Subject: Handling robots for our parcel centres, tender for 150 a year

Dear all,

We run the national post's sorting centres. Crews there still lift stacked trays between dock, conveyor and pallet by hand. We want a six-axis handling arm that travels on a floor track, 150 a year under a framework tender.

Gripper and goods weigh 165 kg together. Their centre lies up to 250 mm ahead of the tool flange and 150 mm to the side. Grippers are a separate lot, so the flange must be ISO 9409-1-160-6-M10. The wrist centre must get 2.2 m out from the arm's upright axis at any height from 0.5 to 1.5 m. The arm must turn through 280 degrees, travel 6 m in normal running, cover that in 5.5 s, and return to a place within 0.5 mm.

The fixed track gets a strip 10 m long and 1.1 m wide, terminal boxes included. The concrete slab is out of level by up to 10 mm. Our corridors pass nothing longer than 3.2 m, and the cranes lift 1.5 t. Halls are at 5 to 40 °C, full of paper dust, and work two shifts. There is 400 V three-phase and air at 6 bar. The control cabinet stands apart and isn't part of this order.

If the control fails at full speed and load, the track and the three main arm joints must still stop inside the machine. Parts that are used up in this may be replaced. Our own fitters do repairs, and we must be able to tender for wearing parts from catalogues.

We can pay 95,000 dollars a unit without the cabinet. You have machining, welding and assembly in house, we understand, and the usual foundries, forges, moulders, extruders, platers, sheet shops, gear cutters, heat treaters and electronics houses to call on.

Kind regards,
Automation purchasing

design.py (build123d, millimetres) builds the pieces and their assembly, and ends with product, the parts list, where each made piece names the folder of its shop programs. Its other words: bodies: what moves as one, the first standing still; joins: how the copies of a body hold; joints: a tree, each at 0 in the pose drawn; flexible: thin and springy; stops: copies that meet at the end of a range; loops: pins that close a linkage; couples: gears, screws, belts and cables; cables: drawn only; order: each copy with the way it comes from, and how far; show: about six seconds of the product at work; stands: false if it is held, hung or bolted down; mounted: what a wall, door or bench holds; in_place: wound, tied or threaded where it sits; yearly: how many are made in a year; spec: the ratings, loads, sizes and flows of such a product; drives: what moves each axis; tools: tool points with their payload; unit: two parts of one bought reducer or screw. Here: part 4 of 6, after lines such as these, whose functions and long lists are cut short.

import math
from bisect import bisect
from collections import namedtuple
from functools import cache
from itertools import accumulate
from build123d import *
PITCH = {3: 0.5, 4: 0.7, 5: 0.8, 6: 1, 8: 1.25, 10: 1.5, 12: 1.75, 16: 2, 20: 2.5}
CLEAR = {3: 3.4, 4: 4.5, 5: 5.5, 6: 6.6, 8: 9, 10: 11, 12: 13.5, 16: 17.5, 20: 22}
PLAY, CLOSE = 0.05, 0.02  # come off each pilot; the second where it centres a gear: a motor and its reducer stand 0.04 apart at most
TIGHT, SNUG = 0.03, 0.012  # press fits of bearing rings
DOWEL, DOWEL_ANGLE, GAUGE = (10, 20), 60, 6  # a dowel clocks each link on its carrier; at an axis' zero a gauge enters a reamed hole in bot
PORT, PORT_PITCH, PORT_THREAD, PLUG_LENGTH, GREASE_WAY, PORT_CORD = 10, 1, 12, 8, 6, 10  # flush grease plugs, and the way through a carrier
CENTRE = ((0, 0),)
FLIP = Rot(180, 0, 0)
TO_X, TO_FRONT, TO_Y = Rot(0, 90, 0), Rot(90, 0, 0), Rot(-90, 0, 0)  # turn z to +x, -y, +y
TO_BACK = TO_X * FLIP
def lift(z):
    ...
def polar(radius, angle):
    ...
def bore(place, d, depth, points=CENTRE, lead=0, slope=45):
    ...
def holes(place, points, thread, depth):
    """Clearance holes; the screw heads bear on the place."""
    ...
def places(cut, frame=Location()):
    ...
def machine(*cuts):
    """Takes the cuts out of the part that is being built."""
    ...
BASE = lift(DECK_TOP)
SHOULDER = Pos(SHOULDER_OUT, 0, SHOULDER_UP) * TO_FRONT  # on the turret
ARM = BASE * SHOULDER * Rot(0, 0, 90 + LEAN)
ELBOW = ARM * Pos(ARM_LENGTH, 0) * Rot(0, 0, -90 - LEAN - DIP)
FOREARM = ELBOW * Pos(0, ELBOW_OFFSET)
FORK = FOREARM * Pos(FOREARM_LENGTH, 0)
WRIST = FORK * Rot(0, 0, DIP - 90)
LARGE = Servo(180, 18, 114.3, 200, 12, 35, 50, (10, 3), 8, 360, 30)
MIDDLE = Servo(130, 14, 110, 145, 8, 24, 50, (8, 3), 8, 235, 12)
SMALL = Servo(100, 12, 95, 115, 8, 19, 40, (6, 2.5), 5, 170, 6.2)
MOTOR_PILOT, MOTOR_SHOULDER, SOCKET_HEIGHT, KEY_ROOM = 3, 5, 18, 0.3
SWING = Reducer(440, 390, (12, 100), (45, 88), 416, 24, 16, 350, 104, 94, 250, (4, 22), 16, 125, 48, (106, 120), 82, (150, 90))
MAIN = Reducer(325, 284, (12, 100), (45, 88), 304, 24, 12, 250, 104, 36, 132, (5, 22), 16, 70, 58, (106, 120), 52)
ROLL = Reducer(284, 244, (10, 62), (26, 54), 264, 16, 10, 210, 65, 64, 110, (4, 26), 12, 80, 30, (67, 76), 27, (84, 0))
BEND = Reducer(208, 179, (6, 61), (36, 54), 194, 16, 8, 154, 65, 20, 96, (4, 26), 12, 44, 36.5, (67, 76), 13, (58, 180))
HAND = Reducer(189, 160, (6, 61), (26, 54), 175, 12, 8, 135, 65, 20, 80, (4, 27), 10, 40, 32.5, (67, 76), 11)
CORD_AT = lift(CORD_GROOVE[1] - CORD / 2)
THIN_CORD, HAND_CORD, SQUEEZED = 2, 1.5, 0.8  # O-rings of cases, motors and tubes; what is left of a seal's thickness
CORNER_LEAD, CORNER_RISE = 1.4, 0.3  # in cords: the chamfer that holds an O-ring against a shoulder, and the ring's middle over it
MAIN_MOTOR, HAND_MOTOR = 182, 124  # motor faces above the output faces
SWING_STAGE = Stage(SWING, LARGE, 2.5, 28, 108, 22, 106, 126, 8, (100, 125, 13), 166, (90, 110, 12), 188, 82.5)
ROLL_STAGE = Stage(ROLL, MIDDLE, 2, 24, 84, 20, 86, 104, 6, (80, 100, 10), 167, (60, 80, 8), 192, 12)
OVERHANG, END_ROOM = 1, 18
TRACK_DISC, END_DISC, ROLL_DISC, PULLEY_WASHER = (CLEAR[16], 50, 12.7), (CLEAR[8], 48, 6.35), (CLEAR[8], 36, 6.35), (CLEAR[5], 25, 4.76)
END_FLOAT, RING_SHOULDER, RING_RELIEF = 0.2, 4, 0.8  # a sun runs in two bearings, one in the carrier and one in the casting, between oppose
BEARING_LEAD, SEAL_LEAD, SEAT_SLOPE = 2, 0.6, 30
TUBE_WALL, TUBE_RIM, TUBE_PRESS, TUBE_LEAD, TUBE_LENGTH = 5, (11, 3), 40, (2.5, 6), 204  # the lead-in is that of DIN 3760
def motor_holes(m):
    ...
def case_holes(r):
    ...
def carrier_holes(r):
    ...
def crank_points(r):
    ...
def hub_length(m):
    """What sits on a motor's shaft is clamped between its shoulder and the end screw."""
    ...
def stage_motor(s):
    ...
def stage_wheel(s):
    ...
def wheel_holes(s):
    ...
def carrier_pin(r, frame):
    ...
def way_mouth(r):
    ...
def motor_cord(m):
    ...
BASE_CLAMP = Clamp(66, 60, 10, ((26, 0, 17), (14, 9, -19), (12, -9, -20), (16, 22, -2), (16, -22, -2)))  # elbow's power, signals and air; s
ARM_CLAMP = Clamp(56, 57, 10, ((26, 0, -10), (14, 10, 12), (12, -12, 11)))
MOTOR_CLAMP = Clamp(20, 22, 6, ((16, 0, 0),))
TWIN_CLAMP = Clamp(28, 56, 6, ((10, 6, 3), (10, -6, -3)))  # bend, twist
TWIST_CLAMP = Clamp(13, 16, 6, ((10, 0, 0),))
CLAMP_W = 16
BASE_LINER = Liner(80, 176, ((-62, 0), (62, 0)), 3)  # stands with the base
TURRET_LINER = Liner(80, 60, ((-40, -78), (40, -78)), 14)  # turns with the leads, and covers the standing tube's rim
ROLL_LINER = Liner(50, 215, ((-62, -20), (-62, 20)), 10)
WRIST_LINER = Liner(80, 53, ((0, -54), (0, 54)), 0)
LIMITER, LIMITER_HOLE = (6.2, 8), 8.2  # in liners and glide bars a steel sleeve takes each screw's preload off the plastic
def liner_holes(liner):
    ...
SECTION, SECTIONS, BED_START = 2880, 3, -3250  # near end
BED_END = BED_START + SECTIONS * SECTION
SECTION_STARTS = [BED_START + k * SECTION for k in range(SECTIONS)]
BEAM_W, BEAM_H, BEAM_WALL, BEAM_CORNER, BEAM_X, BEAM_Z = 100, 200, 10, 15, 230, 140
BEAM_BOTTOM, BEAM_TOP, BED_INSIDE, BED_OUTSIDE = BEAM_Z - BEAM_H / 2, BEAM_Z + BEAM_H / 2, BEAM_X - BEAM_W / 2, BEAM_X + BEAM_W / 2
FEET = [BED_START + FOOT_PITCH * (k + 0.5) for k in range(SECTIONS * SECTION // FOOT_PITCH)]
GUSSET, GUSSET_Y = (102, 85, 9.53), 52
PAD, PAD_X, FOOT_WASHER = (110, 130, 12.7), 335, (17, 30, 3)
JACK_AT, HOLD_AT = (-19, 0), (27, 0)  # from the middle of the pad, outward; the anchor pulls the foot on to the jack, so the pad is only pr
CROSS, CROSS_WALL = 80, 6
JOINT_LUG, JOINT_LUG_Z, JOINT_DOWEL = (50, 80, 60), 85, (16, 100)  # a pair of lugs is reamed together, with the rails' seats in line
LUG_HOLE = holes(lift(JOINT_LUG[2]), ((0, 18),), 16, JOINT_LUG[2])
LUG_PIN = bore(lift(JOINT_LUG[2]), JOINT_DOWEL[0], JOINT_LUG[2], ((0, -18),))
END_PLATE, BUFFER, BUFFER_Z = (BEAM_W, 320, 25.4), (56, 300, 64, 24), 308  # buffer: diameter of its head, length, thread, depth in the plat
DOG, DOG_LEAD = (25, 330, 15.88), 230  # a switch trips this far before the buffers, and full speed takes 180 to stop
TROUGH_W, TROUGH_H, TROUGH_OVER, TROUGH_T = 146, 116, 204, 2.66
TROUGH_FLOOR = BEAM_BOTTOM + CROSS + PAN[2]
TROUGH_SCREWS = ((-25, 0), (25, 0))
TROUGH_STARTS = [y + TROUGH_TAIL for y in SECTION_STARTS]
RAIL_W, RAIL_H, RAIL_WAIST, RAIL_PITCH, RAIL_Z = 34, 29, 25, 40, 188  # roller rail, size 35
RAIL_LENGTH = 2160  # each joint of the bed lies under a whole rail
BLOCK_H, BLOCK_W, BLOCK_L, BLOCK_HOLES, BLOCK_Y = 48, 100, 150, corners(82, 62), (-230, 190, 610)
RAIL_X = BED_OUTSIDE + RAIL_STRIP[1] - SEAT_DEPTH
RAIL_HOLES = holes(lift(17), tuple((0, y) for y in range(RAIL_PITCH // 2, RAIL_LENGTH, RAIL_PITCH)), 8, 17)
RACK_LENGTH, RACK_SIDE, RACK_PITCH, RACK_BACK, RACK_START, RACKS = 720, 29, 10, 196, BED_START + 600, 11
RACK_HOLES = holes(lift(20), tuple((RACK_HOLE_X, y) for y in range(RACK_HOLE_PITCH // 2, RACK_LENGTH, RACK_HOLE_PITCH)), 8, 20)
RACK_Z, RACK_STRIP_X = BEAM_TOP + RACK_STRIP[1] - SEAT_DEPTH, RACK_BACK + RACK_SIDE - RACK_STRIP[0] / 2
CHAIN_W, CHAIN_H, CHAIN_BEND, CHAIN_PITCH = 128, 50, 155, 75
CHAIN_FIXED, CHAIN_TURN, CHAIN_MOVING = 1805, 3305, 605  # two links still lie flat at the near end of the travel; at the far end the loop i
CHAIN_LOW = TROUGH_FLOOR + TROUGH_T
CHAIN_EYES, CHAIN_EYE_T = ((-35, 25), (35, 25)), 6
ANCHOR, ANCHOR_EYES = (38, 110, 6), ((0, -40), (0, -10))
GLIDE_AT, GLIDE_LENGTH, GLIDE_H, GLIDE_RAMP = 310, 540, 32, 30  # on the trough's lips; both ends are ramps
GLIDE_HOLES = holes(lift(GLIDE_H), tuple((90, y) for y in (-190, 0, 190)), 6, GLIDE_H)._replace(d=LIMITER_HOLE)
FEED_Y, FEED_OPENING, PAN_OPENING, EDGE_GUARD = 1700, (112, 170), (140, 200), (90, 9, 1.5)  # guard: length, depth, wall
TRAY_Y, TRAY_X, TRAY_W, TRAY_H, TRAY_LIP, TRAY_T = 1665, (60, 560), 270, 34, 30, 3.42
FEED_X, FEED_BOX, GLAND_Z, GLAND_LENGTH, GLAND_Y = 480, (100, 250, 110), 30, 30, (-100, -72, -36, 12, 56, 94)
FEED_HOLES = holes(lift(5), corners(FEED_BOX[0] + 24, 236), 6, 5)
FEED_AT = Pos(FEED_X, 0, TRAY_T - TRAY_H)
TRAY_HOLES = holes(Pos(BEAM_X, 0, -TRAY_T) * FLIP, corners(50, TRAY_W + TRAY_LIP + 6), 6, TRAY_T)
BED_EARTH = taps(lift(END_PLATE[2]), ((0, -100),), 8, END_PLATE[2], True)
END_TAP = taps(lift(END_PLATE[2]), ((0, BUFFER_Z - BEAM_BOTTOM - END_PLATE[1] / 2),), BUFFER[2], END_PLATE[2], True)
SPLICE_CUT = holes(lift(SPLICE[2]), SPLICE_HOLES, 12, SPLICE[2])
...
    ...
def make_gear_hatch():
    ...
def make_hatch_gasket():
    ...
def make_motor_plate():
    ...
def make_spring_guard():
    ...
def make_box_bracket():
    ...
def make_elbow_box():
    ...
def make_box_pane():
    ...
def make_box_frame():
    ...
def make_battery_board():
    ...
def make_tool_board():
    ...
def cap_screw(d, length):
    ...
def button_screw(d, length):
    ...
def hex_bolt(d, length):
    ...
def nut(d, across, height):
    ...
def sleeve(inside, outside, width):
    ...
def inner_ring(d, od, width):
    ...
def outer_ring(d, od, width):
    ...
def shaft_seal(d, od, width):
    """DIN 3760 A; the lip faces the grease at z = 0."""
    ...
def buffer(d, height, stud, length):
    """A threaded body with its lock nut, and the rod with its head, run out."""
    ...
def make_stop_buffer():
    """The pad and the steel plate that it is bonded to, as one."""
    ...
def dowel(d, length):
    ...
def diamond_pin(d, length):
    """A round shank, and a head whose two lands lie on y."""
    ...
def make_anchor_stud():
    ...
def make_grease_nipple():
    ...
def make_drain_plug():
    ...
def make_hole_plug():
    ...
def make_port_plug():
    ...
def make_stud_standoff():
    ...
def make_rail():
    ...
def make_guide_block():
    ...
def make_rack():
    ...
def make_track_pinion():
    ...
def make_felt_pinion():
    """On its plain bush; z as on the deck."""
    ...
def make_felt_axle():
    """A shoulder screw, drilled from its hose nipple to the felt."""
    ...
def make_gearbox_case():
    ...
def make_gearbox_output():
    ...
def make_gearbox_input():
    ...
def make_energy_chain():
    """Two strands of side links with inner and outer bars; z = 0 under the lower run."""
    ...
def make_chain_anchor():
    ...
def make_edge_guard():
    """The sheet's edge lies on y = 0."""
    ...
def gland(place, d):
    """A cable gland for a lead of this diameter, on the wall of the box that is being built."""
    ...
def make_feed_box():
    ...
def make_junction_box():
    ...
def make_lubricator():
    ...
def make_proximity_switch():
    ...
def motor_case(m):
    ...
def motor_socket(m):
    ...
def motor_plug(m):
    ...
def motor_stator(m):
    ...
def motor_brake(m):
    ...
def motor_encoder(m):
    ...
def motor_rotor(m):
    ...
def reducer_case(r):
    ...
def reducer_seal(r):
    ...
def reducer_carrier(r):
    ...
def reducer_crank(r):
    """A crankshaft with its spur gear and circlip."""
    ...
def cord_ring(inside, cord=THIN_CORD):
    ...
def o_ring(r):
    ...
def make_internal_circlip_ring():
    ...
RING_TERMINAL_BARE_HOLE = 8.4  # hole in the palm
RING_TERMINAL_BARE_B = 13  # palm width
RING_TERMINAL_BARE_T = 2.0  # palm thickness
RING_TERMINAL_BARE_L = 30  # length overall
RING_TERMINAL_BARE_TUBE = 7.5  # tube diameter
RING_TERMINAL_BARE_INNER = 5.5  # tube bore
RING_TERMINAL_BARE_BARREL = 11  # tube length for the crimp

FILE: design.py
def make_ring_terminal_bare_lug():
    end = RING_TERMINAL_BARE_L - RING_TERMINAL_BARE_B / 2
    with BuildPart() as lug:
        with BuildSketch():
            Circle(RING_TERMINAL_BARE_B / 2)
            with Locations((RING_TERMINAL_BARE_B / 4, 0)):
                Rectangle(RING_TERMINAL_BARE_B / 2 + 0.2, RING_TERMINAL_BARE_B)
            Circle(RING_TERMINAL_BARE_HOLE / 2, mode=Mode.SUBTRACT)
        extrude(amount=RING_TERMINAL_BARE_T)
        with BuildSketch(Plane.YZ.offset(RING_TERMINAL_BARE_B / 2)):  # the flat palm opens into the tube
            with Locations((0, RING_TERMINAL_BARE_T / 2)):
                RectangleRounded(RING_TERMINAL_BARE_B, RING_TERMINAL_BARE_T, 0.2 * RING_TERMINAL_BARE_T)
        with BuildSketch(Plane.YZ.offset(end - RING_TERMINAL_BARE_BARREL)):
            with Locations((0, RING_TERMINAL_BARE_TUBE / 2)):
                RectangleRounded(RING_TERMINAL_BARE_TUBE, RING_TERMINAL_BARE_TUBE, RING_TERMINAL_BARE_TUBE / 2 - 0.02)
        loft()
        with BuildSketch(Plane.YZ.offset(end - RING_TERMINAL_BARE_BARREL)):
            with Locations((0, RING_TERMINAL_BARE_TUBE / 2)):
                Circle(RING_TERMINAL_BARE_TUBE / 2)
        extrude(amount=RING_TERMINAL_BARE_BARREL)
        with BuildSketch(Plane.YZ.offset(end)):
            with Locations((0, RING_TERMINAL_BARE_TUBE / 2)):
                Circle(RING_TERMINAL_BARE_INNER / 2)
        extrude(amount=-RING_TERMINAL_BARE_BARREL, mode=Mode.SUBTRACT)
        with Locations((end - RING_TERMINAL_BARE_BARREL + 1.3, 0, RING_TERMINAL_BARE_TUBE)):
            Cylinder(0.8, RING_TERMINAL_BARE_TUBE, mode=Mode.SUBTRACT)  # to see that the wire is home
    return lug.part


def sun_diameter(r):
    return 2 * (r.crank - r.gear) - 0.6


@cache
def input_gear(r, m, motor_at):
    end = motor_at - MOTOR_SHOULDER
    with BuildPart() as part:
        disc(sun_diameter(r), r.length + 1, end)
        disc(m.shaft + 15, r.gears[1] + 3, end)
        keyed_bore(m.shaft, m.key, end - hub_length(m), end)
        disc(CLEAR[m.tip], 0, end, Mode.SUBTRACT)
    return part.part


def hollow_sun(s):
    r, z = s.reducer, stage_wheel(s)
    with BuildPart() as part:
        disc(s.bearing[0] + SNUG, r.length - s.bearing[2], s.bearing_at + s.bearing[2])
        disc(s.seat, r.length, z - 16)
        disc(sun_diameter(r), r.length + 1, z - 16)
        disc(s.circle + 2 * s.screw + 2, z - 17, z)
        disc(s.seat - PLAY, z, s.bearing_at)
        disc(s.seal[0] + 2, 0, TUBE_LENGTH, Mode.SUBTRACT)
        disc(s.screw, z - 16, z, Mode.SUBTRACT, wheel_holes(s).points)
    return part.part


def make_bend_input_shaft():
    land, journal, (drop, lead) = INPUT_SEAL[0] / 2, (INPUT_BEARING[0] + 0.01) / 2, INPUT_LEAD
    with BuildPart() as part:
        disc(sun_diameter(BEND), BEND.length + 1, INPUT_AT)
        turned(((0, INPUT_AT - 5.5), (land, INPUT_AT - 5.5), (land, INPUT_AT - lead), (land - drop, INPUT_AT), (journal, INPUT_AT), (journal, CIRCLIP_AT - 1.5),
                (journal - 0.5, CIRCLIP_AT - 0.5), (0, CIRCLIP_AT - 0.5)))
        disc(INPUT_TIP - 0.02, INPUT_AT, INPUT_END)
        shaft_key(INPUT_TIP, INPUT_KEY, INPUT_END - 20, INPUT_END - 1)
        disc(5, INPUT_END - 15, INPUT_END, Mode.SUBTRACT)
    return part.part


def pulley(count, shaft, key, start, end):
    """z as in the fork; the bore runs from start to end, where the end screw's washer lies."""
    d, z0, z1 = count * BELT_PITCH / math.pi - 1.144, BELT_Z - BELT_W / 2 - 1, BELT_Z + BELT_W / 2 + 1
    with BuildPart() as part:
        with BuildSketch(Plane.XY.offset(z0)):
            Circle(d / 2)
            with PolarLocations(d / 2 - 0.55, count):
                Circle(1.6, mode=Mode.SUBTRACT)
        extrude(amount=z1 - z0)
        disc(d + 8, z0 - 1.5, z0)
        disc(d + 8, z1, z1 + 1.5)
        disc(1.6 * shaft, start, z0)
        keyed_bore(shaft, key, start, end)
        disc(PULLEY_WASHER[1] + 4, end, z1 + 2, Mode.SUBTRACT)
    return part.part


def make_belt():
    small, large = (n * BELT_PITCH / 2 / math.pi for n in PULLEY_TEETH)
    angle = 90 + math.degrees(math.asin((large - small) / BELT_SPAN))
    with BuildPart() as part:
        with BuildSketch():
            for grow, mode in ((1.168, Mode.ADD), (-0.572, Mode.SUBTRACT)):
                (a, b), (c, d) = polar(small + grow, angle), polar(large + grow, angle)
                with BuildLine():
                    ThreePointArc((c, -d), (large + grow, 0), (c, d))
                    Line((c, d), (a - BELT_SPAN, b))
                    ThreePointArc((a - BELT_SPAN, b), (-small - grow - BELT_SPAN, 0), (a - BELT_SPAN, -b))
                    Line((a - BELT_SPAN, -b), (c, -d))
                make_face(mode=mode)
        extrude(amount=BELT_W / 2, both=True)
    return part.part


def make_spring_barrel():
    """Its eye on the origin, the barrel along x."""
    (d, length), x1, rod = SPRING_BARREL, SPRING_BLOCK[1], SPRING_ROD[0] / 2 + 0.03
    (way, start, end), (jacket, wall, bulkhead) = SPRING_CYLINDER, SPRING_WALLS
    with BuildPart() as part:
        turned(((0, x1), (d / 2, x1), (d / 2, length, 5), (0, length)), TO_X)
        for x, y in GUARD_HOLES.points[2:]:
            block(24, 14, -d / 2 - 2, 13 - d / 2, at=(x, y))
        turned(((0, start), (way / 2, start), (way / 2, end), (rod, end), (rod, length), (0, length)), TO_X, Mode.SUBTRACT)
        disc(6, jacket + 2 - d / 2, d / 2 - jacket - 2, Mode.SUBTRACT, ((end - 5, 0),))  # ports
        turned(((0, x1 + 15), (d / 2 - jacket, x1 + 15), (d / 2 - jacket, end), (way / 2 + wall, end), (way / 2 + wall, start - bulkhead), (0, start - bulkhead)), TO_X, Mode.SUBTRACT)
        disc(6, -d / 2 - 2, 10 - d / 2, Mode.SUBTRACT, GUARD_HOLES.points[2:])
    return part.part


def eye_cuts(side):
    """The bearing's seat, led in from the side of the pin's head, and the way through its shoulder."""
    mouth = side * lift(SPRING_EYE / 2)
    return bore(mouth, EYE_BEARING[1] - SNUG, (SPRING_EYE + EYE_BEARING[2]) / 2, lead=SEAL_LEAD, slope=SEAT_SLOPE), bore(mouth, EYE_SHOULDER, SPRING_EYE)

def make_spring_head():
    d, (x0, x1) = SPRING_BARREL[0], SPRING_BLOCK
    with BuildPart() as part:
        disc(SPRING_EYE_D, -SPRING_EYE / 2, SPRING_EYE / 2)
        block(x0, 50, -SPRING_EYE / 2, SPRING_EYE / 2, at=(x0 / 2, 0))
        block(x1 - x0, d + 16, -d / 2 - 2, d / 2 + 2, 8, at=((x0 + x1) / 2, 0))
        machine(*eye_cuts(FLIP))
        disc(6, -d / 2 - 2, 10 - d / 2, Mode.SUBTRACT, GUARD_HOLES.points[:2])
    return part.part


def make_spring_rod():
    """Its eye on the origin, the rod along -x."""
    (d, length), piston = SPRING_ROD, SPRING_CYLINDER[0] / 2 - 0.03
    with BuildPart() as part:
        disc(SPRING_EYE_D, -SPRING_EYE / 2, SPRING_EYE / 2)
        turned(((0, 20), (d / 2, 20), (d / 2, length - 14), (piston, length - 14), (piston, length), (0, length)), TO_BACK)
        machine(*eye_cuts(Location()))
    return part.part


def make_eye_inner_ring():
    ball, width = EYE_BALL
    with BuildPart() as part:
        Sphere(ball / 2)
        disc(EYE_BEARING[1], -width / 2, width / 2, Mode.INTERSECT)
        disc(EYE_BEARING[0], -width / 2, width / 2, Mode.SUBTRACT)
    return part.part


def make_eye_outer_ring():
    """With its liner and its seals as one."""
    _, od, width = EYE_BEARING
    with BuildPart() as part:
        disc(od, -width / 2, width / 2)
        chamfer(part.edges().filter_by(GeomType.CIRCLE), 1)
        Sphere((EYE_BALL[0] + PLAY) / 2, mode=Mode.SUBTRACT)
    return part.part


def lead_clamp(c):
    """Band, its screwed ears, the insert and the stud, as one."""
    band = round(c.d / 2 + c.stud / 3)
    with BuildPart() as part:
        turned(((0, -CLAMP_W / 2), (band, -CLAMP_W / 2, 1), (band, CLAMP_W / 2, 1), (0, CLAMP_W / 2)), lift(c.height) * TO_X)
        block(CLAMP_W - 4, 2 * band + c.stud + 4, c.height - 3, c.height + 3, 2)
        hexagon(1.5 * c.stud, 0, c.height - c.d / 2)
        disc(c.stud, -1.5 * c.stud, 0)
        machine(*(bore(Pos(CLAMP_W / 2, y, c.height + z) * TO_X, d, CLAMP_W) for d, y, z in c.leads))
    return part.part


def heavy_socket():
    """Bulkhead housing and insert, with the plug's hood, its gland and two levers."""
    (x, y, t), (u, v) = SOCKET_FLANGE, SOCKET_CUTOUT
    with BuildPart() as part:
        block(x - 20, y, 0, SOCKET_TOP - 25, 5)
        chamfer(part.edges().group_by(Axis.Z)[-1], 2)
        block(x, y, 0, t, 5)
        block(u - 2, v - 2, -SOCKET_INSIDE, 0, 3)
        block(x - 4, 20, 14, 50, 2)
        hexagon(36, SOCKET_TOP - 25, SOCKET_TOP - 8)
        disc(32, SOCKET_TOP - 8, SOCKET_TOP)
        machine(holes(lift(t), SOCKET_SCREWS, 4, t))
    return part.part


def make_air_coupling():
    """With its hose nipple."""
    with BuildPart() as part:
        turned(((0, -20), (12.5, -20), (12.5, 0), (11, 6), (11, 16), (14, 16), (14, 38), (9, 40), (9, 65), (0, 65)))
        hexagon(30, 0, 6)
        disc(8, -20, 65, Mode.SUBTRACT)
    return part.part


def make_harness_inlet():
    (x, y, z), (off, length) = INLET, HOSE_ELBOW
    with BuildPart() as part:
        block(x, y, 0, z, 6, INLET_SHIFT)
        chamfer(part.edges().group_by(Axis.Z)[-1], 2)
        for d, at in OUTLETS:
            gland(at, d)
        for d, at in HOSE_ELBOWS:
            turned(((0, 0), (d / 2 + 2, 0), (d / 2 + 2, off), (0, off)), at * TO_Y)
            turned(((0, -d), (d / 2 + 3, -d, 3), (d / 2 + 3, length), (0, length)), at * Pos(0, off))
            machine(bore(at * Pos(0, off, length), d, length))
        block(x - 2 * INLET_WALL, y - 2 * INLET_WALL, 0, z - 2 * INLET_WALL, 3, INLET_SHIFT, Mode.SUBTRACT)
        disc(12, 0, z - INLET_WALL, points=INLET_SCREWS)
        disc(6, 0, 14, Mode.SUBTRACT, points=INLET_SCREWS)
        machine(*(bore(at, size, 2 * INLET_WALL) for size, at in GLANDS.items()),
                *(bore(at * lift(GLAND_LENGTH), d, GLAND_LENGTH + INLET_WALL) for d, at in OUTLETS))
    return part.part


def gland_mouth(size):
    return lift(size / 2 + 7) * Rot(0, -45, 0) * lift(size + 4)


def elbow_gland(size):
    r, knee, length = size / 2, size / 2 + 7, size + 4
    with BuildPart() as part:
        disc(size, -2 * INLET_WALL, knee)
        hexagon(size + 6, 0, 6)
        turned(((0, -length), (r, -length), (r, -14), (r + 2, -14), (r + 2, 0, 3), (0, 0)), gland_mouth(size))
        with Locations(lift(knee)):
            Sphere(r + 1)
            Sphere(0.38 * size, mode=Mode.SUBTRACT)
        machine(bore(lift(knee), 0.7 * size, knee + 2 * INLET_WALL), bore(gland_mouth(size), 0.7 * size, length))
    return part.part


def make_air_valve():
    """Sub-base, solenoid valve and regulator; z points away from the box."""
    with BuildPart() as part:
        block(60, 130, 0, 14, 4)
        block(44, 60, 14, 30, 4, at=(0, -15))
        block(56, 60, 30, 78, 6, at=(0, -12))
        disc(36, 14, 60, points=((0, 42),))
        disc(24, 60, 84, points=((0, 42),))
        turned(((0, 0), (9, 0), (9, 42), (7, 46), (0, 46)), Pos(0, 50, 32) * TO_Y)
        disc(6, 0, 12, Mode.SUBTRACT, VALVE_SCREWS)
    return part.part


# ---------------------------------------------------------------- where the drives sit

SWING_CASE, ROLL_CASE, BEND_CASE, TWIST_CASE = BASE * SWING_AT, ELBOW * ROLL_AT, FORK * BEND_AT, WRIST * TWIST_AT
MAIN_CASES, MAIN_CARRIERS = [BASE * SHOULDER * MAIN_AT, ELBOW * MAIN_AT], [ARM * Pos(*hub) * MAIN_AT for hub in HUBS]
BEND_CARRIER = WRIST * BEND_AT
CARRIERS = [(SWING, SWING_CASE), *((MAIN, at) for at in MAIN_CARRIERS), (ROLL, ROLL_CASE), (BEND, BEND_CARRIER), (HAND, TWIST_CASE)]
MAIN_FLANGES = [case * Rot(0, 0, -angle) for case, angle in zip(MAIN_CASES, STOP_ANGLES)]
STOP_BLOCKS = [at * lift(MAIN.flange[0]) * FLIP for at in MAIN_FLANGES]
CRUSH_TUBES = [at * seat for at in STOP_BLOCKS for seat in STOP_SEATS]
STOP_SCREWS = [p for at in STOP_BLOCKS for p in places(STOP_HOLES, at)]
PORTS = [BASE * BASE_CUTS["port"].place, FOREARM * FOREARM_CUTS["port"].place, WRIST * TILT_CUTS["port"].place, TWIST_CASE * ADAPTER_PORT.place]
SWING_SUN, ROLL_SUN = SWING_CASE * Rot(0, 0, SWING_STAGE.angle), ROLL_CASE * Rot(0, 0, ROLL_STAGE.angle)
SWING_ROTOR, ROLL_ROTOR = (case * stage_motor(s) * Rot(0, 0, s.angle + 180 / s.pinion) for case, s in ((SWING_CASE, SWING_STAGE), (ROLL_CASE, ROLL_STAGE)))
LARGE_MOTORS = [at * Rot(0, 0, 180) for at in (BASE * SWING_MOTOR, *(case * lift(MAIN_MOTOR) for case in MAIN_CASES))]  # swing, shoulder, elbow
MIDDLE_MOTORS = [GEARBOX * GEARBOX_INPUT * Rot(0, 0, 180), ELBOW * ROLL_MOTOR * Rot(0, 0, -90)]  # track, roll
SMALL_MOTORS = [FORK * BEND_MOTOR * FLIP, TWIST_CASE * lift(HAND_MOTOR)]  # bend, twist
PINIONS = [GEARBOX * lift(-PINION_DROP), SWING_ROTOR * lift(-LARGE.reach - OVERHANG), ROLL_ROTOR * lift(-MIDDLE.reach - OVERHANG)]
MOTOR_HUB = (FORK_NEAR + MOTOR_SHOULDER, FORK_NEAR + MOTOR_SHOULDER + hub_length(SMALL))
INPUT_HUB = (BEND_AT.position.Z + CIRCLIP_AT, BEND_AT.position.Z + INPUT_END + OVERHANG)
PULLEY_ENDS = [FORK * Pos(-BELT_SPAN, 0, MOTOR_HUB[1]), FORK * lift(INPUT_HUB[1])]
INPUT_PLACE = BEND_CASE * lift(INPUT_AT)
HATCH_PLACE = ELBOW * HATCH_AT * lift(SQUEEZED * GASKET_T)
MOTOR_CORD_AT, TUBE_CORD_AT = lift(-MOTOR_PILOT - SQUEEZED * THIN_CORD / 2), lift(TUBE_RIM[1] + CORNER_RISE * THIN_CORD)
COVERS = [FORK * lift(FORK_NEAR), FORK * FORK_FAR_AT]
PINS = [BASE * SPRING_FOOT_AT, ARM * SPRING_HEAD_AT]
FOOT_EYE, HEAD_EYE = ((pin * lift(SPRING_GAP)).position for pin in PINS)
SPRING = Location(Plane(HEAD_EYE, x_dir=FOOT_EYE - HEAD_EYE, z_dir=(0, -1, 0)))
EYES = [SPRING, SPRING * Pos((FOOT_EYE - HEAD_EYE).length, 0)]
SIDES = ((-1, Rot(0, 0, 180)), (1, Location()))
PADS = [Pos(s * PAD_X, y) * turn for y in FEET for s, turn in SIDES]
RAILS = [Pos(s * RAIL_X, y, RAIL_Z) * Rot(0, 90 * s, 0) for s in (-1, 1) for y in range(BED_START, BED_END, RAIL_LENGTH)]
BED_JOINTS = [Pos(s * (BED_OUTSIDE + JOINT_LUG[0] / 2), y, JOINT_LUG_Z) for y in SECTION_STARTS[1:] for s in (-1, 1)]
RACK_PLACES = [Pos(RACK_BACK, RACK_START + k * RACK_LENGTH, RACK_Z) for k in range(RACKS)]
SPLICES = [Pos(s * BED_INSIDE, y, BEAM_Z) * turn * TO_BACK for s, turn in SIDES for y in SECTION_STARTS[1:]]
BED_ENDS = [Pos(x, y, BEAM_BOTTOM + END_PLATE[1] / 2) * turn * TO_FRONT for y, (_, turn) in zip((BED_START, BED_END), SIDES[::-1]) for x in (-BEAM_X, BEAM_X)]
ANCHORS = [Pos(s * (TROUGH_W / 2 - TROUGH_T), CHAIN_FIXED, CHAIN_LOW - TROUGH_T + CHAIN_H / 2) * Rot(0, -90 * s, 0) for s in (-1, 1)]
PANS, TROUGHS = [Pos(0, y + SECTION / 2, BEAM_BOTTOM + CROSS) for y in SECTION_STARTS], [Pos(0, y, TROUGH_FLOOR) for y in TROUGH_STARTS]
GLIDES, TRAY = [Pos(0, GLIDE_AT, TROUGH_FLOOR + TROUGH_H) * turn for _, turn in SIDES], Pos(0, TRAY_Y, BEAM_BOTTOM)
LEGS = [Pos(s * LEG_X, y, LEG_TOP) * turn for s, turn in SIDES for y in BLOCK_Y]
BOX_PLACE, BOX_FRONT = ELBOW * BOX_AT, ELBOW * BOX_AT * lift(BOX_T + POST)
INLET_AT = BOX_PLACE * BOX_FLOOR * Pos(INLET_X, 0, SHELF_T)
PANEL_PLACE = BASE * BASE_REAR * lift(SQUEEZED * GASKET_T)
BASE_DOWELS = places(DECK_PINS, BASE * lift(-DECK_PINS.depth))
EARTHS = places(BED_EARTH, BED_ENDS[0]) + places(DECK_EARTH, BASE) + [at * Rot(0, 0, -90) for at in places(PANEL_EARTH, PANEL_PLACE)]
POWER, SIGNALS, AIR = (PANEL_PLACE * Pos(*p, REAR_PANEL[2]) for p in SOCKET_POINTS + PANEL_AIR.points)
BATTERY_AT = BASE * BASE_FRONT * FLIP
FLANGE_AT = TWIST_CASE * FLIP
HOLDERS = [BASE * GUIDE_AT, *(at * Rot(0, 0, turn) for at, turn in zip(places(HOLDER_TAPS, ARM), HOLDER_TURNS))]
LINERS = {BASE_LINER: BASE * BASE_LINER_AT, WRIST_LINER: FORK * FORK_FAR_AT * WRIST_LINER_AT, TURRET_LINER: BASE * TURRET_LINER_AT, ROLL_LINER: ELBOW * ROLL_LINER_AT}
LINER_SCREWS = [p for liner, at in LINERS.items() for p in places(liner_holes(liner), at)]


def motor_screws(m, motors):
    return [p for at in motors for p in places(holes(lift(m.flange), motor_holes(m), m.screw, m.flange), at)]


def case_screws(r, cases):
    return [at * lift(r.flange[0]) * FLIP * Pos(*p) for at in cases for p in case_holes(r)]


def beside_stops(screws):
    return [at for at in screws if all((at.position - other.position).length > STOP_FOOT[1] + 1 for other in STOP_SCREWS)]


def sun_bearings(s, case):
    return [case * lift(z) for z in (s.bearing_at, s.reducer.length - s.bearing[2])]


def cranks(r, carriers):
    return [at * Pos(*p) for at in carriers for p in crank_points(r)]


def case_cords(r, cases, cord=THIN_CORD):
    return [at * lift(r.flange[1] + CORNER_RISE * cord) for at in cases]


def seal_place(s):
    return lift(s.bearing_at + s.bearing[2] + END_FLOAT + RING_RELIEF)


def liner_sleeves(liner):
    cut = liner_holes(liner)
    return many(sleeve(*LIMITER, cut.depth), [p * FLIP for p in places(cut, LINERS[liner])])


def many(piece, where):
    return [Compound.cast(piece.wrapped.Moved(place.wrapped)) for place in where]


if __name__ == "__main__":
    assembly = Compound(children=[
        *many(make_floor_pad(), PADS),  # Floor pad
        *many(make_foot_plate(), [Pos(0, y, BEAM_BOTTOM) for y in FEET]),  # Foot plate
        *many(make_left_beam(), [Pos(-BEAM_X, y, BEAM_Z) for y in SECTION_STARTS]),  # Left beam
        *many(make_right_beam(), [Pos(BEAM_X, y, BEAM_Z) for y in SECTION_STARTS]),  # Right beam
        *many(make_rail_strip(), [Pos(s * BED_OUTSIDE, y, RAIL_Z) * Rot(0, 90 * s, 0) for y in SECTION_STARTS for s in (-1, 1)]),  # Rail strip
        *many(make_rack_strip(), [Pos(RACK_STRIP_X, y, BEAM_TOP) for y in SECTION_STARTS]),  # Rack strip
        *many(make_joint_lug(), [at * turn * TO_FRONT for _, turn in SIDES[::-1] for at in BED_JOINTS]),  # Joint lug
        *many(make_cross_tube(), [Pos(0, y, BEAM_BOTTOM) for y in FEET]),  # Cross tube
        *many(make_gusset(), [Pos(s * BED_OUTSIDE, y + k * GUSSET_Y, BEAM_BOTTOM) * turn * TO_FRONT * lift(-GUSSET[2] / 2) for y in FEET for s, turn in SIDES for k in (-1, 1)]),  # Gusset
        *many(make_end_plate(), BED_ENDS),  # End plate
        *many(make_switch_dog(), [Pos(x, y + end - math.copysign(DOG_LEAD - DOG[1] / 2, end), BEAM_TOP) for (x, y), end in zip(SWITCH_TAPS.points, TRAVEL)]),  # Switch dog
        *many(hex_bolt(20, 60), [pad * Pos(*JACK_AT, PAD[2] + 60) for pad in PADS]),  # Jack screw
        *many(nut(20, 30, 18), [pad * Pos(*JACK_AT, BEAM_BOTTOM) for pad in PADS]),  # Jack nut
        *many(sleeve(*FOOT_WASHER), [pad * Pos(*HOLD_AT, BEAM_BOTTOM) for pad in PADS]),  # Foot washer
        *many(make_anchor_stud(), [pad * Pos(*HOLD_AT) for pad in PADS]),  # Anchor stud
        *many(nut(16, 24, 14.8), [pad * Pos(*HOLD_AT, BEAM_BOTTOM + FOOT_WASHER[2]) for pad in PADS]),  # Anchor nut
        *many(dowel(*JOINT_DOWEL), [at * TO_FRONT * Pos(*LUG_PIN.points[0], -JOINT_DOWEL[1] / 2) for at in BED_JOINTS]),  # Joint dowel
        *many(cap_screw(16, 140), [p for at in BED_JOINTS for p in places(LUG_HOLE, at * TO_FRONT)]),  # Joint screw
        *many(nut(16, 24, 14.8), [p for at in BED_JOINTS for p in places(LUG_HOLE, at * Rot(0, 0, 180) * TO_FRONT)]),  # Joint nut
        *many(make_splice_plate(), SPLICES),  # Splice plate
        *many(cap_screw(12, 25), [p for at in SPLICES for p in places(SPLICE_CUT, at)]),  # Splice screw
        *many(make_rail(), RAILS),  # Rail
        *many(cap_screw(8, 35), [p for at in RAILS for p in places(RAIL_HOLES, at)]),  # Rail screw
        *many(make_rack(), RACK_PLACES),  # Rack
        *many(cap_screw(8, 35), [p for at in RACK_PLACES for p in places(RACK_HOLES, at)]),  # Rack screw
        *many(make_bed_pan(), PANS[::2]),  # Bed pan
        PANS[1] * make_middle_pan(),  # Middle pan-1
        *many(make_trough(), TROUGHS[::2]),  # Trough
        TROUGHS[1] * make_middle_trough(),  # Middle trough-1
        *many(make_edge_guard(), [Pos(0, FEED_Y + s * FEED_OPENING[1] / 2, TROUGH_FLOOR + TROUGH_T / 2) * turn for s, turn in SIDES]),  # Edge guard
        *many(make_glide_bar(), GLIDES),  # Glide bar
        *many(sleeve(*LIMITER, GLIDE_H), [p * FLIP for at in GLIDES for p in places(GLIDE_HOLES, at)]),  # Glide sleeve
        *many(button_screw(6, 45), [p for at in GLIDES for p in places(GLIDE_HOLES, at)]),  # Glide screw
        *many(nut(6, 10, 6), [at * Pos(*p, -TROUGH_T) * FLIP for at in GLIDES for p in GLIDE_HOLES.points]),  # Glide nut
        TRAY * make_feed_tray(),  # Feed tray-1
        *many(cap_screw(6, 12), places(TRAY_HOLES, TRAY)),  # Tray screw
        TRAY * FEED_AT * make_feed_box(),  # Feed box-1
        *many(cap_screw(6, 10), places(FEED_HOLES, TRAY * FEED_AT)),  # Feed box screw
        *many(button_screw(6, 12), [Pos(x, y, TROUGH_FLOOR + TROUGH_T * (y > TROUGH_STARTS[0])) for y in FEET for x, _ in TROUGH_SCREWS]),  # Trough screw
        *many(buffer(*BUFFER), [end * Pos(*END_TAP.points[0]) * FLIP for end in BED_ENDS]),  # End buffer
        lift(CHAIN_LOW) * make_energy_chain(),  # Energy chain-1
        *many(make_chain_anchor(), ANCHORS),  # Chain anchor
        *many(button_screw(6, 8), [at * Pos(*p, -TROUGH_T) * FLIP for at in ANCHORS for p in ANCHOR_EYES]),  # Anchor screw
        *many(cap_screw(6, 12), places(BRACKET_TAPS, BASE * lift(CHAIN_EYE_T))),  # Chain screw

        *many(make_guide_block(), [Pos(s * RAIL_X, y, RAIL_Z) * Rot(0, 90 * s, 0) for s in (-1, 1) for y in BLOCK_Y]),  # Guide block
        *many(make_carriage_leg(), LEGS),  # Carriage leg
        *many(cap_screw(10, 50), [p for at in LEGS for p in places(LEG_HOLES, at)]),  # Block screw
        BASE * make_deck(),  # Deck-1

        *many(cap_screw(12, 35), places(DECK_HOLES, BASE)),  # Deck screw
        *many(dowel(*LEG_DOWEL), [p for at in LEGS for p in places(LEG_PIN, at * lift(-LEG_PIN.depth))]),  # Leg dowel
        BASE * Pos(*PINION_AT) * make_drive_plate(),  # Drive plate-1
        *many(sleeve(*DRIVE_WASHER), [GEARBOX * Pos(*p) for p in DRIVE_SLOTS]),  # Drive plate washer
        *many(cap_screw(12, 40), [GEARBOX * Pos(*p, DRIVE_WASHER[2]) for p in DRIVE_SLOTS]),  # Drive plate screw
        GEARBOX * make_gearbox_case(),  # Gearbox case-1
        GEARBOX * make_gearbox_output(),  # Gearbox output-1
        MIDDLE_MOTORS[0] * make_gearbox_input(),  # Gearbox input-1
        *many(cap_screw(10, 25), places(GEARBOX_HOLES, GEARBOX)),  # Gearbox screw
        PINIONS[0] * make_track_pinion(),  # Track pinion-1
        PINIONS[0] * FLIP * make_track_end_disc(),  # Track end disc-1
        PINIONS[0] * FLIP * lift(TRACK_DISC[2]) * hex_bolt(16, 40),  # Track end screw-1
        BASE * make_chain_bracket(),  # Chain bracket-1
        *many(cap_screw(8, 20), places(BRACKET_HOLES, BASE)),  # Chain bracket screw
        BASE * Pos(*SHIELD_AT) * make_deck_shield(),  # Deck shield-1
        BASE * Pos(*JUNCTION_AT) * make_junction_box(),  # Junction box-1
        BASE * Pos(*OILER_AT) * make_lubricator(),  # Lubricator-1
        BASE * Pos(*FELT_AT) * make_felt_pinion(),  # Felt pinion-1
        BASE * Pos(*FELT_AT) * make_felt_axle(),  # Felt axle-1
        BASE * Pos(*FELT_AT) * make_felt_holder(),  # Felt holder-1
        *many(cap_screw(8, 25), places(FELT_HOLES, BASE * Pos(*FELT_AT))),  # Felt holder screw
        BASE * Pos(*TYPE_PLATE_AT) * make_type_plate(),  # Type plate-1
        *many(cap_screw(6, 16), [p for cut, at in DECK_FITTINGS for p in places(cut, BASE * Pos(*at))]),  # Fitting screw
        *many(make_proximity_switch(), places(SWITCH_TAPS, BASE)),  # Overtravel switch
        *many(make_ring_terminal_bare_lug(), [at * Rot(0, 0, 90) for at in EARTHS]),  # Earth lug
        *many(cap_screw(8, 16), [at * lift(RING_TERMINAL_BARE_T) for at in EARTHS]),  # Earth screw

        BASE * make_base(),  # Base-1
        *many(cap_screw(20, 70), places(BASE_HOLES, BASE)),  # Base screw
        BASE_DOWELS[0] * dowel(*BASE_DOWEL),  # Base dowel-1
        Location(Plane(BASE_DOWELS[1].position, x_dir=BASE_DOWELS[0].position - BASE_DOWELS[1].position)) * diamond_pin(*BASE_DOWEL),  # Diamond pin-1
        BASE * Pos(*STOP_AT) * make_stop_pin(),  # Stop pin-1
        BASE * Pos(*STOP_AT, STOP_TOP) * sleeve(STOP_PIN[0] - SLEEVE_PRESS, *STOP_SLEEVE),  # Swing buffer-1
        BASE * BASE_FRONT * make_base_cover(),  # Base cover-1
        BASE * BASE_REAR * make_panel_gasket(),  # Panel gasket-1
        PANEL_PLACE * make_socket_panel(),  # Socket panel-1
        *many(button_screw(5, 16), places(REAR_HOLES, PANEL_PLACE)),  # Socket panel screw
        *many(button_screw(5, 12), places(PANEL_CUT, BASE * BASE_FRONT) + places(HATCH_HOLES, HATCH_PLACE)),  # Panel screw
        POWER * heavy_socket(),  # Panel socket-1
        SIGNALS * heavy_socket(),  # Signal socket-1
        *many(cap_screw(4, 10), places(SOCKET_TAPS, PANEL_PLACE * lift(SOCKET_FLANGE[2]))),  # Socket screw
        AIR * make_air_coupling(),  # Air coupling-1
        AIR * lift(-REAR_PANEL[2] - 5) * nut(25, 30, 5),  # Socket nut-1
        BATTERY_AT * lift(STANDOFF) * make_battery_board(),  # Battery board-1
        BOX_PLACE * lift(BOX_T + STANDOFF) * make_tool_board(),  # Tool board-1
        *many(make_stud_standoff(), [BATTERY_AT * Pos(*p) for p in BATTERY_HOLES]),  # Stud standoff
        *many(nut(3, 5.5, STANDOFF), [BOX_PLACE * Pos(*p, BOX_T) for p in TOOL_BOARD_HOLES]),  # Standoff
        *many(cap_screw(3, 6), [BATTERY_AT * Pos(*p, STANDOFF + BATTERY_BOARD[2]) for p in BATTERY_HOLES]),  # Board screw
        *many(cap_screw(3, 6), [BOX_PLACE * at * Pos(*p) for at in (FLIP, lift(BOARD_TOP)) for p in TOOL_BOARD_HOLES]),  # Board screw

        *many(motor_case(LARGE), LARGE_MOTORS),  # Large motor case
        *many(motor_stator(LARGE), LARGE_MOTORS),  # Large motor stator
        *many(motor_brake(LARGE), LARGE_MOTORS),  # Large motor brake
        *many(motor_encoder(LARGE), LARGE_MOTORS),  # Large motor encoder
        *many(motor_rotor(LARGE), [SWING_ROTOR, *LARGE_MOTORS[1:]]),  # Large motor rotor
        *many(motor_plug(LARGE), [at * motor_socket(LARGE) for at in LARGE_MOTORS]),  # Large motor plug
        *many(cap_screw(12, 40), motor_screws(LARGE, LARGE_MOTORS)),  # Large motor screw
        *many(motor_case(MIDDLE), MIDDLE_MOTORS),  # Middle motor case
        *many(motor_stator(MIDDLE), MIDDLE_MOTORS),  # Middle motor stator
        *many(motor_brake(MIDDLE), MIDDLE_MOTORS),  # Middle motor brake
        *many(motor_encoder(MIDDLE), MIDDLE_MOTORS),  # Middle motor encoder
        *many(motor_rotor(MIDDLE), [MIDDLE_MOTORS[0], ROLL_ROTOR]),  # Middle motor rotor
        *many(motor_plug(MIDDLE), [at * motor_socket(MIDDLE) for at in MIDDLE_MOTORS]),  # Middle motor plug
        *many(cap_screw(8, 25), motor_screws(MIDDLE, MIDDLE_MOTORS) + motor_screws(SMALL, SMALL_MOTORS[1:])),  # Motor screw
        *many(motor_case(SMALL), SMALL_MOTORS),  # Small motor case
        *many(motor_stator(SMALL), SMALL_MOTORS),  # Small motor stator
        *many(motor_brake(SMALL), SMALL_MOTORS),  # Small motor brake
        *many(motor_encoder(SMALL), SMALL_MOTORS),  # Small motor encoder
        *many(motor_rotor(SMALL), SMALL_MOTORS),  # Small motor rotor
        *many(motor_plug(SMALL), [at * motor_socket(SMALL) for at in SMALL_MOTORS]),  # Small motor plug
        *many(cap_screw(8, 20), motor_screws(SMALL, SMALL_MOTORS[:1])),  # Bend motor screw
        *many(cord_ring(motor_cord(LARGE)), [at * MOTOR_CORD_AT for at in LARGE_MOTORS]),  # Large pilot O-ring
        MIDDLE_MOTORS[1] * MOTOR_CORD_AT * cord_ring(motor_cord(MIDDLE)),  # Middle pilot O-ring-1
        SMALL_MOTORS[1] * MOTOR_CORD_AT * cord_ring(motor_cord(SMALL)),  # Small pilot O-ring-1
        PINIONS[1] * FLIP * make_end_disc(),  # End disc-1
        PINIONS[2] * FLIP * make_roll_end_disc(),  # Roll end disc-1
        *many(cap_screw(8, 25), [at * FLIP * lift(END_DISC[2]) for at in PINIONS[1:]]),  # End screw

        SWING_CASE * reducer_case(SWING),  # Swing reducer case-1
        SWING_CASE * reducer_seal(SWING),  # Swing reducer seal-1
        SWING_CASE * reducer_carrier(SWING),  # Swing reducer carrier-1
        *many(reducer_crank(SWING), cranks(SWING, [SWING_CASE])),  # Swing reducer crank
        SWING_CASE * CORD_AT * o_ring(SWING),  # Swing O-ring-1
        *many(cord_ring(SWING.pilot), case_cords(SWING, [SWING_CASE])),  # Swing case O-ring
        SWING_CASE * TUBE_CORD_AT * cord_ring(SWING.bore),  # Swing tube O-ring-1
        SWING_SUN * hollow_sun(SWING_STAGE),  # Swing reducer sun-1
        SWING_SUN * lift(stage_wheel(SWING_STAGE)) * make_swing_wheel(),  # Swing wheel-1
        *many(cap_screw(8, 25), places(wheel_holes(SWING_STAGE), SWING_SUN * lift(stage_wheel(SWING_STAGE)))),  # Swing wheel screw
        PINIONS[1] * make_swing_pinion(),  # Swing pinion-1
        *many(inner_ring(*TRUNNION_BEARING), [*sun_bearings(SWING_STAGE, SWING_CASE), FORK * lift(TILT_FAR)]),  # Large inner ring
        *many(outer_ring(*TRUNNION_BEARING), [*sun_bearings(SWING_STAGE, SWING_CASE), FORK * lift(TILT_FAR)]),  # Large outer ring
        SWING_CASE * seal_place(SWING_STAGE) * shaft_seal(*SWING_STAGE.seal),  # Swing tube seal-1
        SWING_CASE * make_swing_tube(),  # Swing tube-1
        *many(cap_screw(16, 55), places(BASE_CARRIER, BASE) + places(ARM_HOLES, ARM)),  # Carrier screw
        BASE * make_turret(),  # Turret-1
        *many(cap_screw(16, 90), places(TURRET_HOLES, BASE)),  # Turret screw
        BASE * RATING_AT * make_rating_plate(),  # Rating plate-1
        *many(button_screw(4, 8), places(RATING_HOLES, BASE * RATING_AT)),  # Rating plate screw
        *many(lead_clamp(ARM_CLAMP), HOLDERS),  # Conduit holder
        BASE * BASE_CLAMP_AT * lead_clamp(BASE_CLAMP),  # Base clamp-1
        *many(lead_clamp(MOTOR_CLAMP), [BASE * at for at in MOTOR_CLAMPS]),  # Motor lead clamp
        FORK * TWIN_CLAMP_AT * lead_clamp(TWIN_CLAMP),  # Twin clamp-1
        *many(lead_clamp(TWIST_CLAMP), [FORK * CHEEK_CLAMP_AT, WRIST * TILT_CLAMP_AT]),  # Twist lead clamp
        LINERS[BASE_LINER] * make_base_liner(),  # Base liner-1
        LINERS[TURRET_LINER] * make_turret_liner(),  # Turret liner-1
        LINERS[ROLL_LINER] * make_roll_liner(),  # Roll liner-1
        LINERS[WRIST_LINER] * make_wrist_liner(),  # Wrist liner-1
        BASE * make_loop_liner(),  # Loop liner-1
        *many(sleeve(*LIMITER, LOOP_WALL), [p * FLIP for p in places(LOOP_HOLES, BASE)]),  # Loop liner sleeve
        *many(button_screw(6, 12), places(LOOP_HOLES, BASE)),  # Loop liner screw
        *liner_sleeves(BASE_LINER),  # Base liner sleeve
        *liner_sleeves(WRIST_LINER),  # Wrist liner sleeve
        *liner_sleeves(TURRET_LINER),  # Turret liner sleeve
        *liner_sleeves(ROLL_LINER),  # Roll liner sleeve
        *many(button_screw(6, 20), LINER_SCREWS[:4]),  # Liner screw
        *many(button_screw(6, 30), LINER_SCREWS[4:]),  # Long liner screw
        *many(make_grease_nipple(), [BASE * SWING_NIPPLE, *places(ARM_NIPPLES, ARM), ELBOW * ROLL_NIPPLE, *places(INPUT_NIPPLE, BEND_CASE)]),  # Grease nipple
        *many(make_port_plug(), [at * lift(-2) for at in PORTS]),  # Port plug
        *many(cord_ring(PORT_CORD), [at * way_mouth(r) * lift(SQUEEZED * THIN_CORD / 2) for r, at in CARRIERS if r.way]),  # Port O-ring
        *many(diamond_pin(*DOWEL), [p * Rot(0, 0, DOWEL_ANGLE) * lift(DOWEL[1] / 2) * FLIP for r, at in CARRIERS for p in places(carrier_pin(r, at))]),  # Carrier dowel
        FOREARM * FOREARM_CUTS["fork_dowel"].place * lift(-FOREARM_CUTS["fork_dowel"].depth) * diamond_pin(*DOWEL),  # Fork dowel-1

        *many(reducer_case(MAIN), MAIN_FLANGES),  # Main reducer case
        *many(reducer_seal(MAIN), MAIN_CASES),  # Main reducer seal
        *many(reducer_carrier(MAIN), MAIN_CARRIERS),  # Main reducer carrier
        *many(reducer_crank(MAIN), cranks(MAIN, MAIN_CARRIERS)),  # Main reducer crank
        *many(o_ring(MAIN), [at * CORD_AT for at in MAIN_CARRIERS]),  # Main O-ring
        *many(cord_ring(MAIN.pilot), case_cords(MAIN, MAIN_CASES)),  # Main case O-ring
        *many(input_gear(MAIN, LARGE, MAIN_MOTOR), [at * Rot(0, 0, 180) for at in MAIN_CASES]),  # Main reducer input
        *many(cap_screw(8, 45), [at * lift(MAIN.length + 1) * FLIP for at in MAIN_CASES]),  # Main input screw
        *many(cap_screw(12, 65), beside_stops(case_screws(MAIN, MAIN_CASES))),  # Main case screw
        *many(make_stop_block(), STOP_BLOCKS),  # Stop block
        *many(dowel(STOP_DOWEL[0] + SNUG, STOP_DOWEL[1]), [p * lift(-STOP_FOOT[1]) for at in STOP_BLOCKS for p in places(STOP_PINS, at)]),  # Stop dowel
        *many(cap_screw(12, 75), STOP_SCREWS),  # Stop screw
        *many(make_crush_tube(), CRUSH_TUBES),  # Crush tube
        *many(make_stop_buffer(), [at * lift(CRUSH_TUBE[2]) for at in CRUSH_TUBES]),  # Stop buffer
        *many(cap_screw(6, 80), [p for at in CRUSH_TUBES for p in places(BUFFER_HOLES, at * lift(CRUSH_TUBE[2]))]),  # Buffer screw
        *many(make_drain_plug(), [at * Pos(*DRAIN_AT[0], MAIN_MOTOR) for at in MAIN_CASES] + [BASE * SWING_VENT, FLANGE_AT]),  # Drain plug
        ARM * make_lower_arm(),  # Lower arm-1
        SPRING * make_spring_head(),  # Gas spring head-1
        SPRING * make_spring_barrel(),  # Gas spring barrel-1
        EYES[1] * make_spring_rod(),  # Gas spring rod-1
        *many(make_eye_inner_ring(), EYES),  # Eye inner ring
        *many(make_eye_outer_ring(), EYES),  # Eye outer ring
        *many(make_eye_spacer(), [at * side * lift(EYE_BALL[1] / 2) for side in (Location(), FLIP) for at in EYES]),  # Eye spacer
        SPRING * make_spring_guard(),  # Spring guard-1
        *many(button_screw(6, 12), places(GUARD_HOLES, SPRING)),  # Guard screw
        *many(make_pivot_pin(), PINS),  # Pivot pin

        ELBOW * make_elbow_housing(),  # Elbow housing-1
        ELBOW * HATCH_AT * make_hatch_gasket(),  # Hatch gasket-1
        HATCH_PLACE * make_gear_hatch(),  # Gear hatch-1
        ROLL_CASE * reducer_case(ROLL),  # Roll reducer case-1
        ROLL_CASE * reducer_seal(ROLL),  # Roll reducer seal-1
        ROLL_CASE * reducer_carrier(ROLL),  # Roll reducer carrier-1
        *many(reducer_crank(ROLL), cranks(ROLL, [ROLL_CASE])),  # Roll reducer crank
        ROLL_CASE * CORD_AT * o_ring(ROLL),  # Roll O-ring-1
        *many(cord_ring(ROLL.pilot), case_cords(ROLL, [ROLL_CASE])),  # Roll case O-ring
        ROLL_CASE * TUBE_CORD_AT * cord_ring(ROLL.bore),  # Roll tube O-ring-1
        ROLL_SUN * hollow_sun(ROLL_STAGE),  # Roll reducer sun-1
        ROLL_SUN * lift(stage_wheel(ROLL_STAGE)) * make_roll_wheel(),  # Roll wheel-1
        *many(cap_screw(6, 25), places(wheel_holes(ROLL_STAGE), ROLL_SUN * lift(stage_wheel(ROLL_STAGE)))),  # Roll wheel screw
        PINIONS[2] * make_roll_pinion(),  # Roll pinion-1
        *many(inner_ring(*ROLL_STAGE.bearing), sun_bearings(ROLL_STAGE, ROLL_CASE)),  # Roll inner ring
        *many(outer_ring(*ROLL_STAGE.bearing), sun_bearings(ROLL_STAGE, ROLL_CASE)),  # Roll outer ring
        ROLL_CASE * seal_place(ROLL_STAGE) * shaft_seal(*ROLL_STAGE.seal),  # Roll tube seal-1
        ROLL_CASE * make_roll_tube(),  # Roll tube-1
        *many(cap_screw(10, 45), case_screws(ROLL, [ROLL_CASE])),  # Roll case screw
        ELBOW * make_box_bracket(),  # Box bracket-1
        *many(cap_screw(10, 20), places(SHELF_HOLES, ELBOW)),  # Box bracket screw
        BOX_PLACE * make_elbow_box(),  # Elbow box-1
        INLET_AT * make_harness_inlet(),  # Harness inlet-1
        INLET_AT * GLANDS[POWER_GLAND] * elbow_gland(POWER_GLAND),  # Conduit gland-1
        INLET_AT * GLANDS[SIGNAL_GLAND] * elbow_gland(SIGNAL_GLAND),  # Signal gland-1
        BOX_PLACE * BOX_END * make_air_valve(),  # Air valve-1
        *many(cap_screw(6, 16), [BOX_PLACE * BOX_FLOOR * Pos(*p, -BOX_T) * FLIP for p in FLOOR_SCREWS]),  # Box screw
        *many(cap_screw(6, 8), [BOX_PLACE * BOX_FLOOR * Pos(*p, -BOX_T) * FLIP for p in FLOOR_BOLT]),  # Shelf screw
        *many(cap_screw(6, 10), [BOX_PLACE * BOX_END * Pos(*p, -BOX_T) * FLIP for p in VALVE_SCREWS]),  # Valve screw
        *many(nut(4, 7, POST), [BOX_PLACE * Pos(*p, BOX_T) for p in POSTS]),  # Box post
        BOX_FRONT * make_box_pane(),  # Box pane-1
        BOX_FRONT * lift(PANE_T) * make_box_frame(),  # Box frame-1
        *many(button_screw(4, 12), [at * Pos(*p) for at in (BOX_PLACE * FLIP, BOX_FRONT * lift(PANE_T + FRAME_T)) for p in POSTS]),  # Post screw

        FOREARM * make_forearm(),  # Forearm-1
        *many(sleeve(*LINK_WASHER), places(FOREARM_HOLES, FOREARM) + places(FORK_HOLES, FORK)),  # Link washer
        *many(cap_screw(12, 50), [at * lift(LINK_WASHER[2]) for at in places(FOREARM_HOLES, FOREARM)]),  # Forearm screw
        FORK * make_wrist_fork(),  # Wrist fork-1
        *many(cap_screw(12, 55), [at * lift(LINK_WASHER[2]) for at in places(FORK_HOLES, FORK)]),  # Fork screw

        *many(make_hole_plug(), places(FORK_CUTS["key_ways"], FORK)),  # Hole plug
        WRIST * make_tilt_housing(),  # Tilt housing-1
        BEND_CASE * reducer_case(BEND),  # Bend reducer case-1
        BEND_CASE * reducer_seal(BEND),  # Bend reducer seal-1
        BEND_CARRIER * reducer_carrier(BEND),  # Bend reducer carrier-1
        *many(reducer_crank(BEND), cranks(BEND, [BEND_CARRIER])),  # Bend reducer crank
        BEND_CARRIER * CORD_AT * o_ring(BEND),  # Bend O-ring-1
        *many(cord_ring(BEND.pilot, HAND_CORD), case_cords(BEND, [BEND_CASE], HAND_CORD)),  # Bend case O-ring
        TWIST_CASE * reducer_case(HAND),  # Wrist reducer case-1
        TWIST_CASE * reducer_seal(HAND),  # Wrist reducer seal-1
        TWIST_CASE * reducer_carrier(HAND),  # Wrist reducer carrier-1
        *many(reducer_crank(HAND), cranks(HAND, [TWIST_CASE])),  # Wrist reducer crank
        TWIST_CASE * CORD_AT * o_ring(HAND),  # Wrist O-ring-1
        *many(cord_ring(HAND.pilot, HAND_CORD), case_cords(HAND, [TWIST_CASE], HAND_CORD)),  # Wrist case O-ring
        *many(cap_screw(12, 35), places(TILT_HOLES, WRIST)),  # Tilt screw
        BEND_CASE * make_input_cover(),  # Input cover-1
        BEND_CASE * make_bend_input_shaft(),  # Bend reducer shaft-1
        INPUT_PLACE * inner_ring(*INPUT_BEARING),  # Input inner ring-1
        INPUT_PLACE * outer_ring(*INPUT_BEARING),  # Input outer ring-1
        INPUT_PLACE * lift(-INPUT_SEAL[2] - 0.5) * shaft_seal(*INPUT_SEAL),  # Input seal-1
        BEND_CASE * lift(CIRCLIP_AT) * make_internal_circlip_ring(),  # Circlip-1
        *many(cap_screw(8, 45), places(INPUT_HOLES, BEND_CASE)),  # Bend case screw
        FORK * FORK_FAR_AT * make_trunnion(),  # Trunnion-1
        *many(cap_screw(6, 20), places(TRUNNION_HOLES, FORK * FORK_FAR_AT)),  # Trunnion screw
        FORK * BEND_MOTOR * make_motor_plate(),  # Motor plate-1
        *many(sleeve(*PLATE_WASHER), [FORK * BEND_MOTOR * Pos(*p, MOTOR_PLATE[1]) for p in MOTOR_SLOTS]),  # Motor plate washer
        *many(cap_screw(6, 20), [FORK * BEND_MOTOR * Pos(*p, MOTOR_PLATE[1] + PLATE_WASHER[2]) for p in MOTOR_SLOTS]),  # Motor plate screw
        FORK * Pos(-BELT_SPAN, 0) * pulley(PULLEY_TEETH[0], SMALL.shaft, SMALL.key, *MOTOR_HUB),  # Motor pulley-1
        FORK * pulley(PULLEY_TEETH[1], INPUT_TIP, INPUT_KEY, *INPUT_HUB),  # Input pulley-1
        *many(make_pulley_washer(), PULLEY_ENDS),  # Pulley washer
        *many(cap_screw(5, 16), [at * lift(PULLEY_WASHER[2]) for at in PULLEY_ENDS]),  # Pulley screw
        FORK * lift(BELT_Z) * make_belt(),  # Belt-1
        *many(make_wrist_cover(), COVERS),  # Wrist cover
        *many(cap_screw(5, 16), [p for at in COVERS for p in places(COVER_HOLES, at)]),  # Cover screw
        TWIST_CASE * make_motor_adapter(),  # Motor adapter-1
        TWIST_CASE * input_gear(HAND, SMALL, HAND_MOTOR),  # Wrist reducer input-1
        TWIST_CASE * lift(HAND.length + 1) * FLIP * cap_screw(5, 30),  # Twist input screw-1
        *many(cap_screw(8, 70), case_screws(HAND, [TWIST_CASE])),  # Twist case screw
        FLANGE_AT * make_tool_flange(),  # Tool flange-1
        *many(cap_screw(10, 20), places(FLANGE_HOLES, FLANGE_AT)),  # Flange screw
    ])


# ---------------------------------------------------------------- the product

CREAM, WHITE, BLACK, GREY = "#dde0c8 paint", "#ecebe0 paint", "#161616 paint", "#a9aeaa paint"
S235, S355, IRON, A356, GEAR_STEEL, C45, CRMO, DC01 = ("mild steel S235", "structural steel S355", "ductile iron", "aluminium A356", "case-hardening steel 16MnCr5",
                                                       "steel C45", "alloy steel 42CrMo4", "steel DC01")
ALU_SHEET, ALU_TUBE, ACRYLIC, HDPE, PA12 = "aluminium 5052-H32", "aluminium 6063-T6", "acrylic", "HDPE", "PA12"
NITRILE = "rubber"  # the rubber is NBR, the iron GJS-500-7; the foundry delivers forearm and fork in T6
SWING_RATIO, MAIN_RATIO, ROLL_RATIO, HAND_RATIO, TRACK_RATIO = 43, 215, 42, 121, 10
WORLD = Location()


def n(name, first=1, last=None):
    return [f"{name}-{k}" for k in range(first, (last or first) + 1)]


def point(frame, *p):
    return [round(v, 4) for v in (frame * Pos(*p) if p else frame).position]


def way(frame, x=0, y=0, z=1):
    return [round(v, 7) for v in ((frame * Pos(x, y, z)).position - frame.position).normalized()]


def made(material, finish, *names, **more):
    return {name: {"folder": name.lower().replace(" ", "_"), "material": material, "finish": finish, **more} for name in names}


def bought(what, material, finish, grams, threads=()):
    return {"bought": what, "material": material, "finish": finish, "grams": round(grams, 1), **({"threads": list(threads)} if threads else {})}


def thread(d, z0, z1, points=CENTRE, male=False, pitch=None, frame=WORLD):
    return [{"male": male, "d": d, "pitch": pitch or PITCH[d], "from": point(frame, *p, z0), "to": point(frame, *p, z1)} for p in points]


def tapped(cut):
    return thread(cut.d, 0, -cut.depth, cut.points, frame=cut.place)


def servo_pieces(size, m, what):
    g = 1000 * m.kg
    return {f"{size} motor case": bought(what, "aluminium", BLACK, 0.22 * g), f"{size} motor stator": bought(what, "electrical steel and copper", "copper", 0.41 * g),
            f"{size} motor rotor": bought(what, "steel", "ground steel", 0.22 * g, thread(m.tip, -m.reach, 3 * m.tip - m.reach)),
            f"{size} motor brake": bought(what, "steel", "zinc steel", 0.11 * g), f"{size} motor encoder": bought(what, "aluminium", BLACK, 0.035 * g),
            f"{size} motor plug": bought(what, "zinc", "chrome", 0.005 * g)}


def reducer_pieces(size, r, what, **inputs):
    g, case_threads = 1000 * r.kg, thread(r.screw, *r.flange[::-1], case_holes(r)) if r is SWING else ()
    return {f"{size} reducer case": bought(what, "steel", CREAM, 0.32 * g, case_threads), f"{size} reducer seal": bought(what, "rubber FKM", "#5a3026 rubber", 0.002 * g),
            f"{size} reducer carrier": bought(what, "steel", "ground steel", 0.6 * g, thread(r.out_screw, 0, 2 * r.out_screw + 2, carrier_holes(r)) + thread(16, 0, 12) * (r is HAND)),
            f"{size} reducer crank": bought(what, "steel", "steel", 0.008 * r.gear ** 3),
            **{f"{size} reducer {part}": bought(what, "steel", "steel", *rest) for part, rest in inputs.items()}}
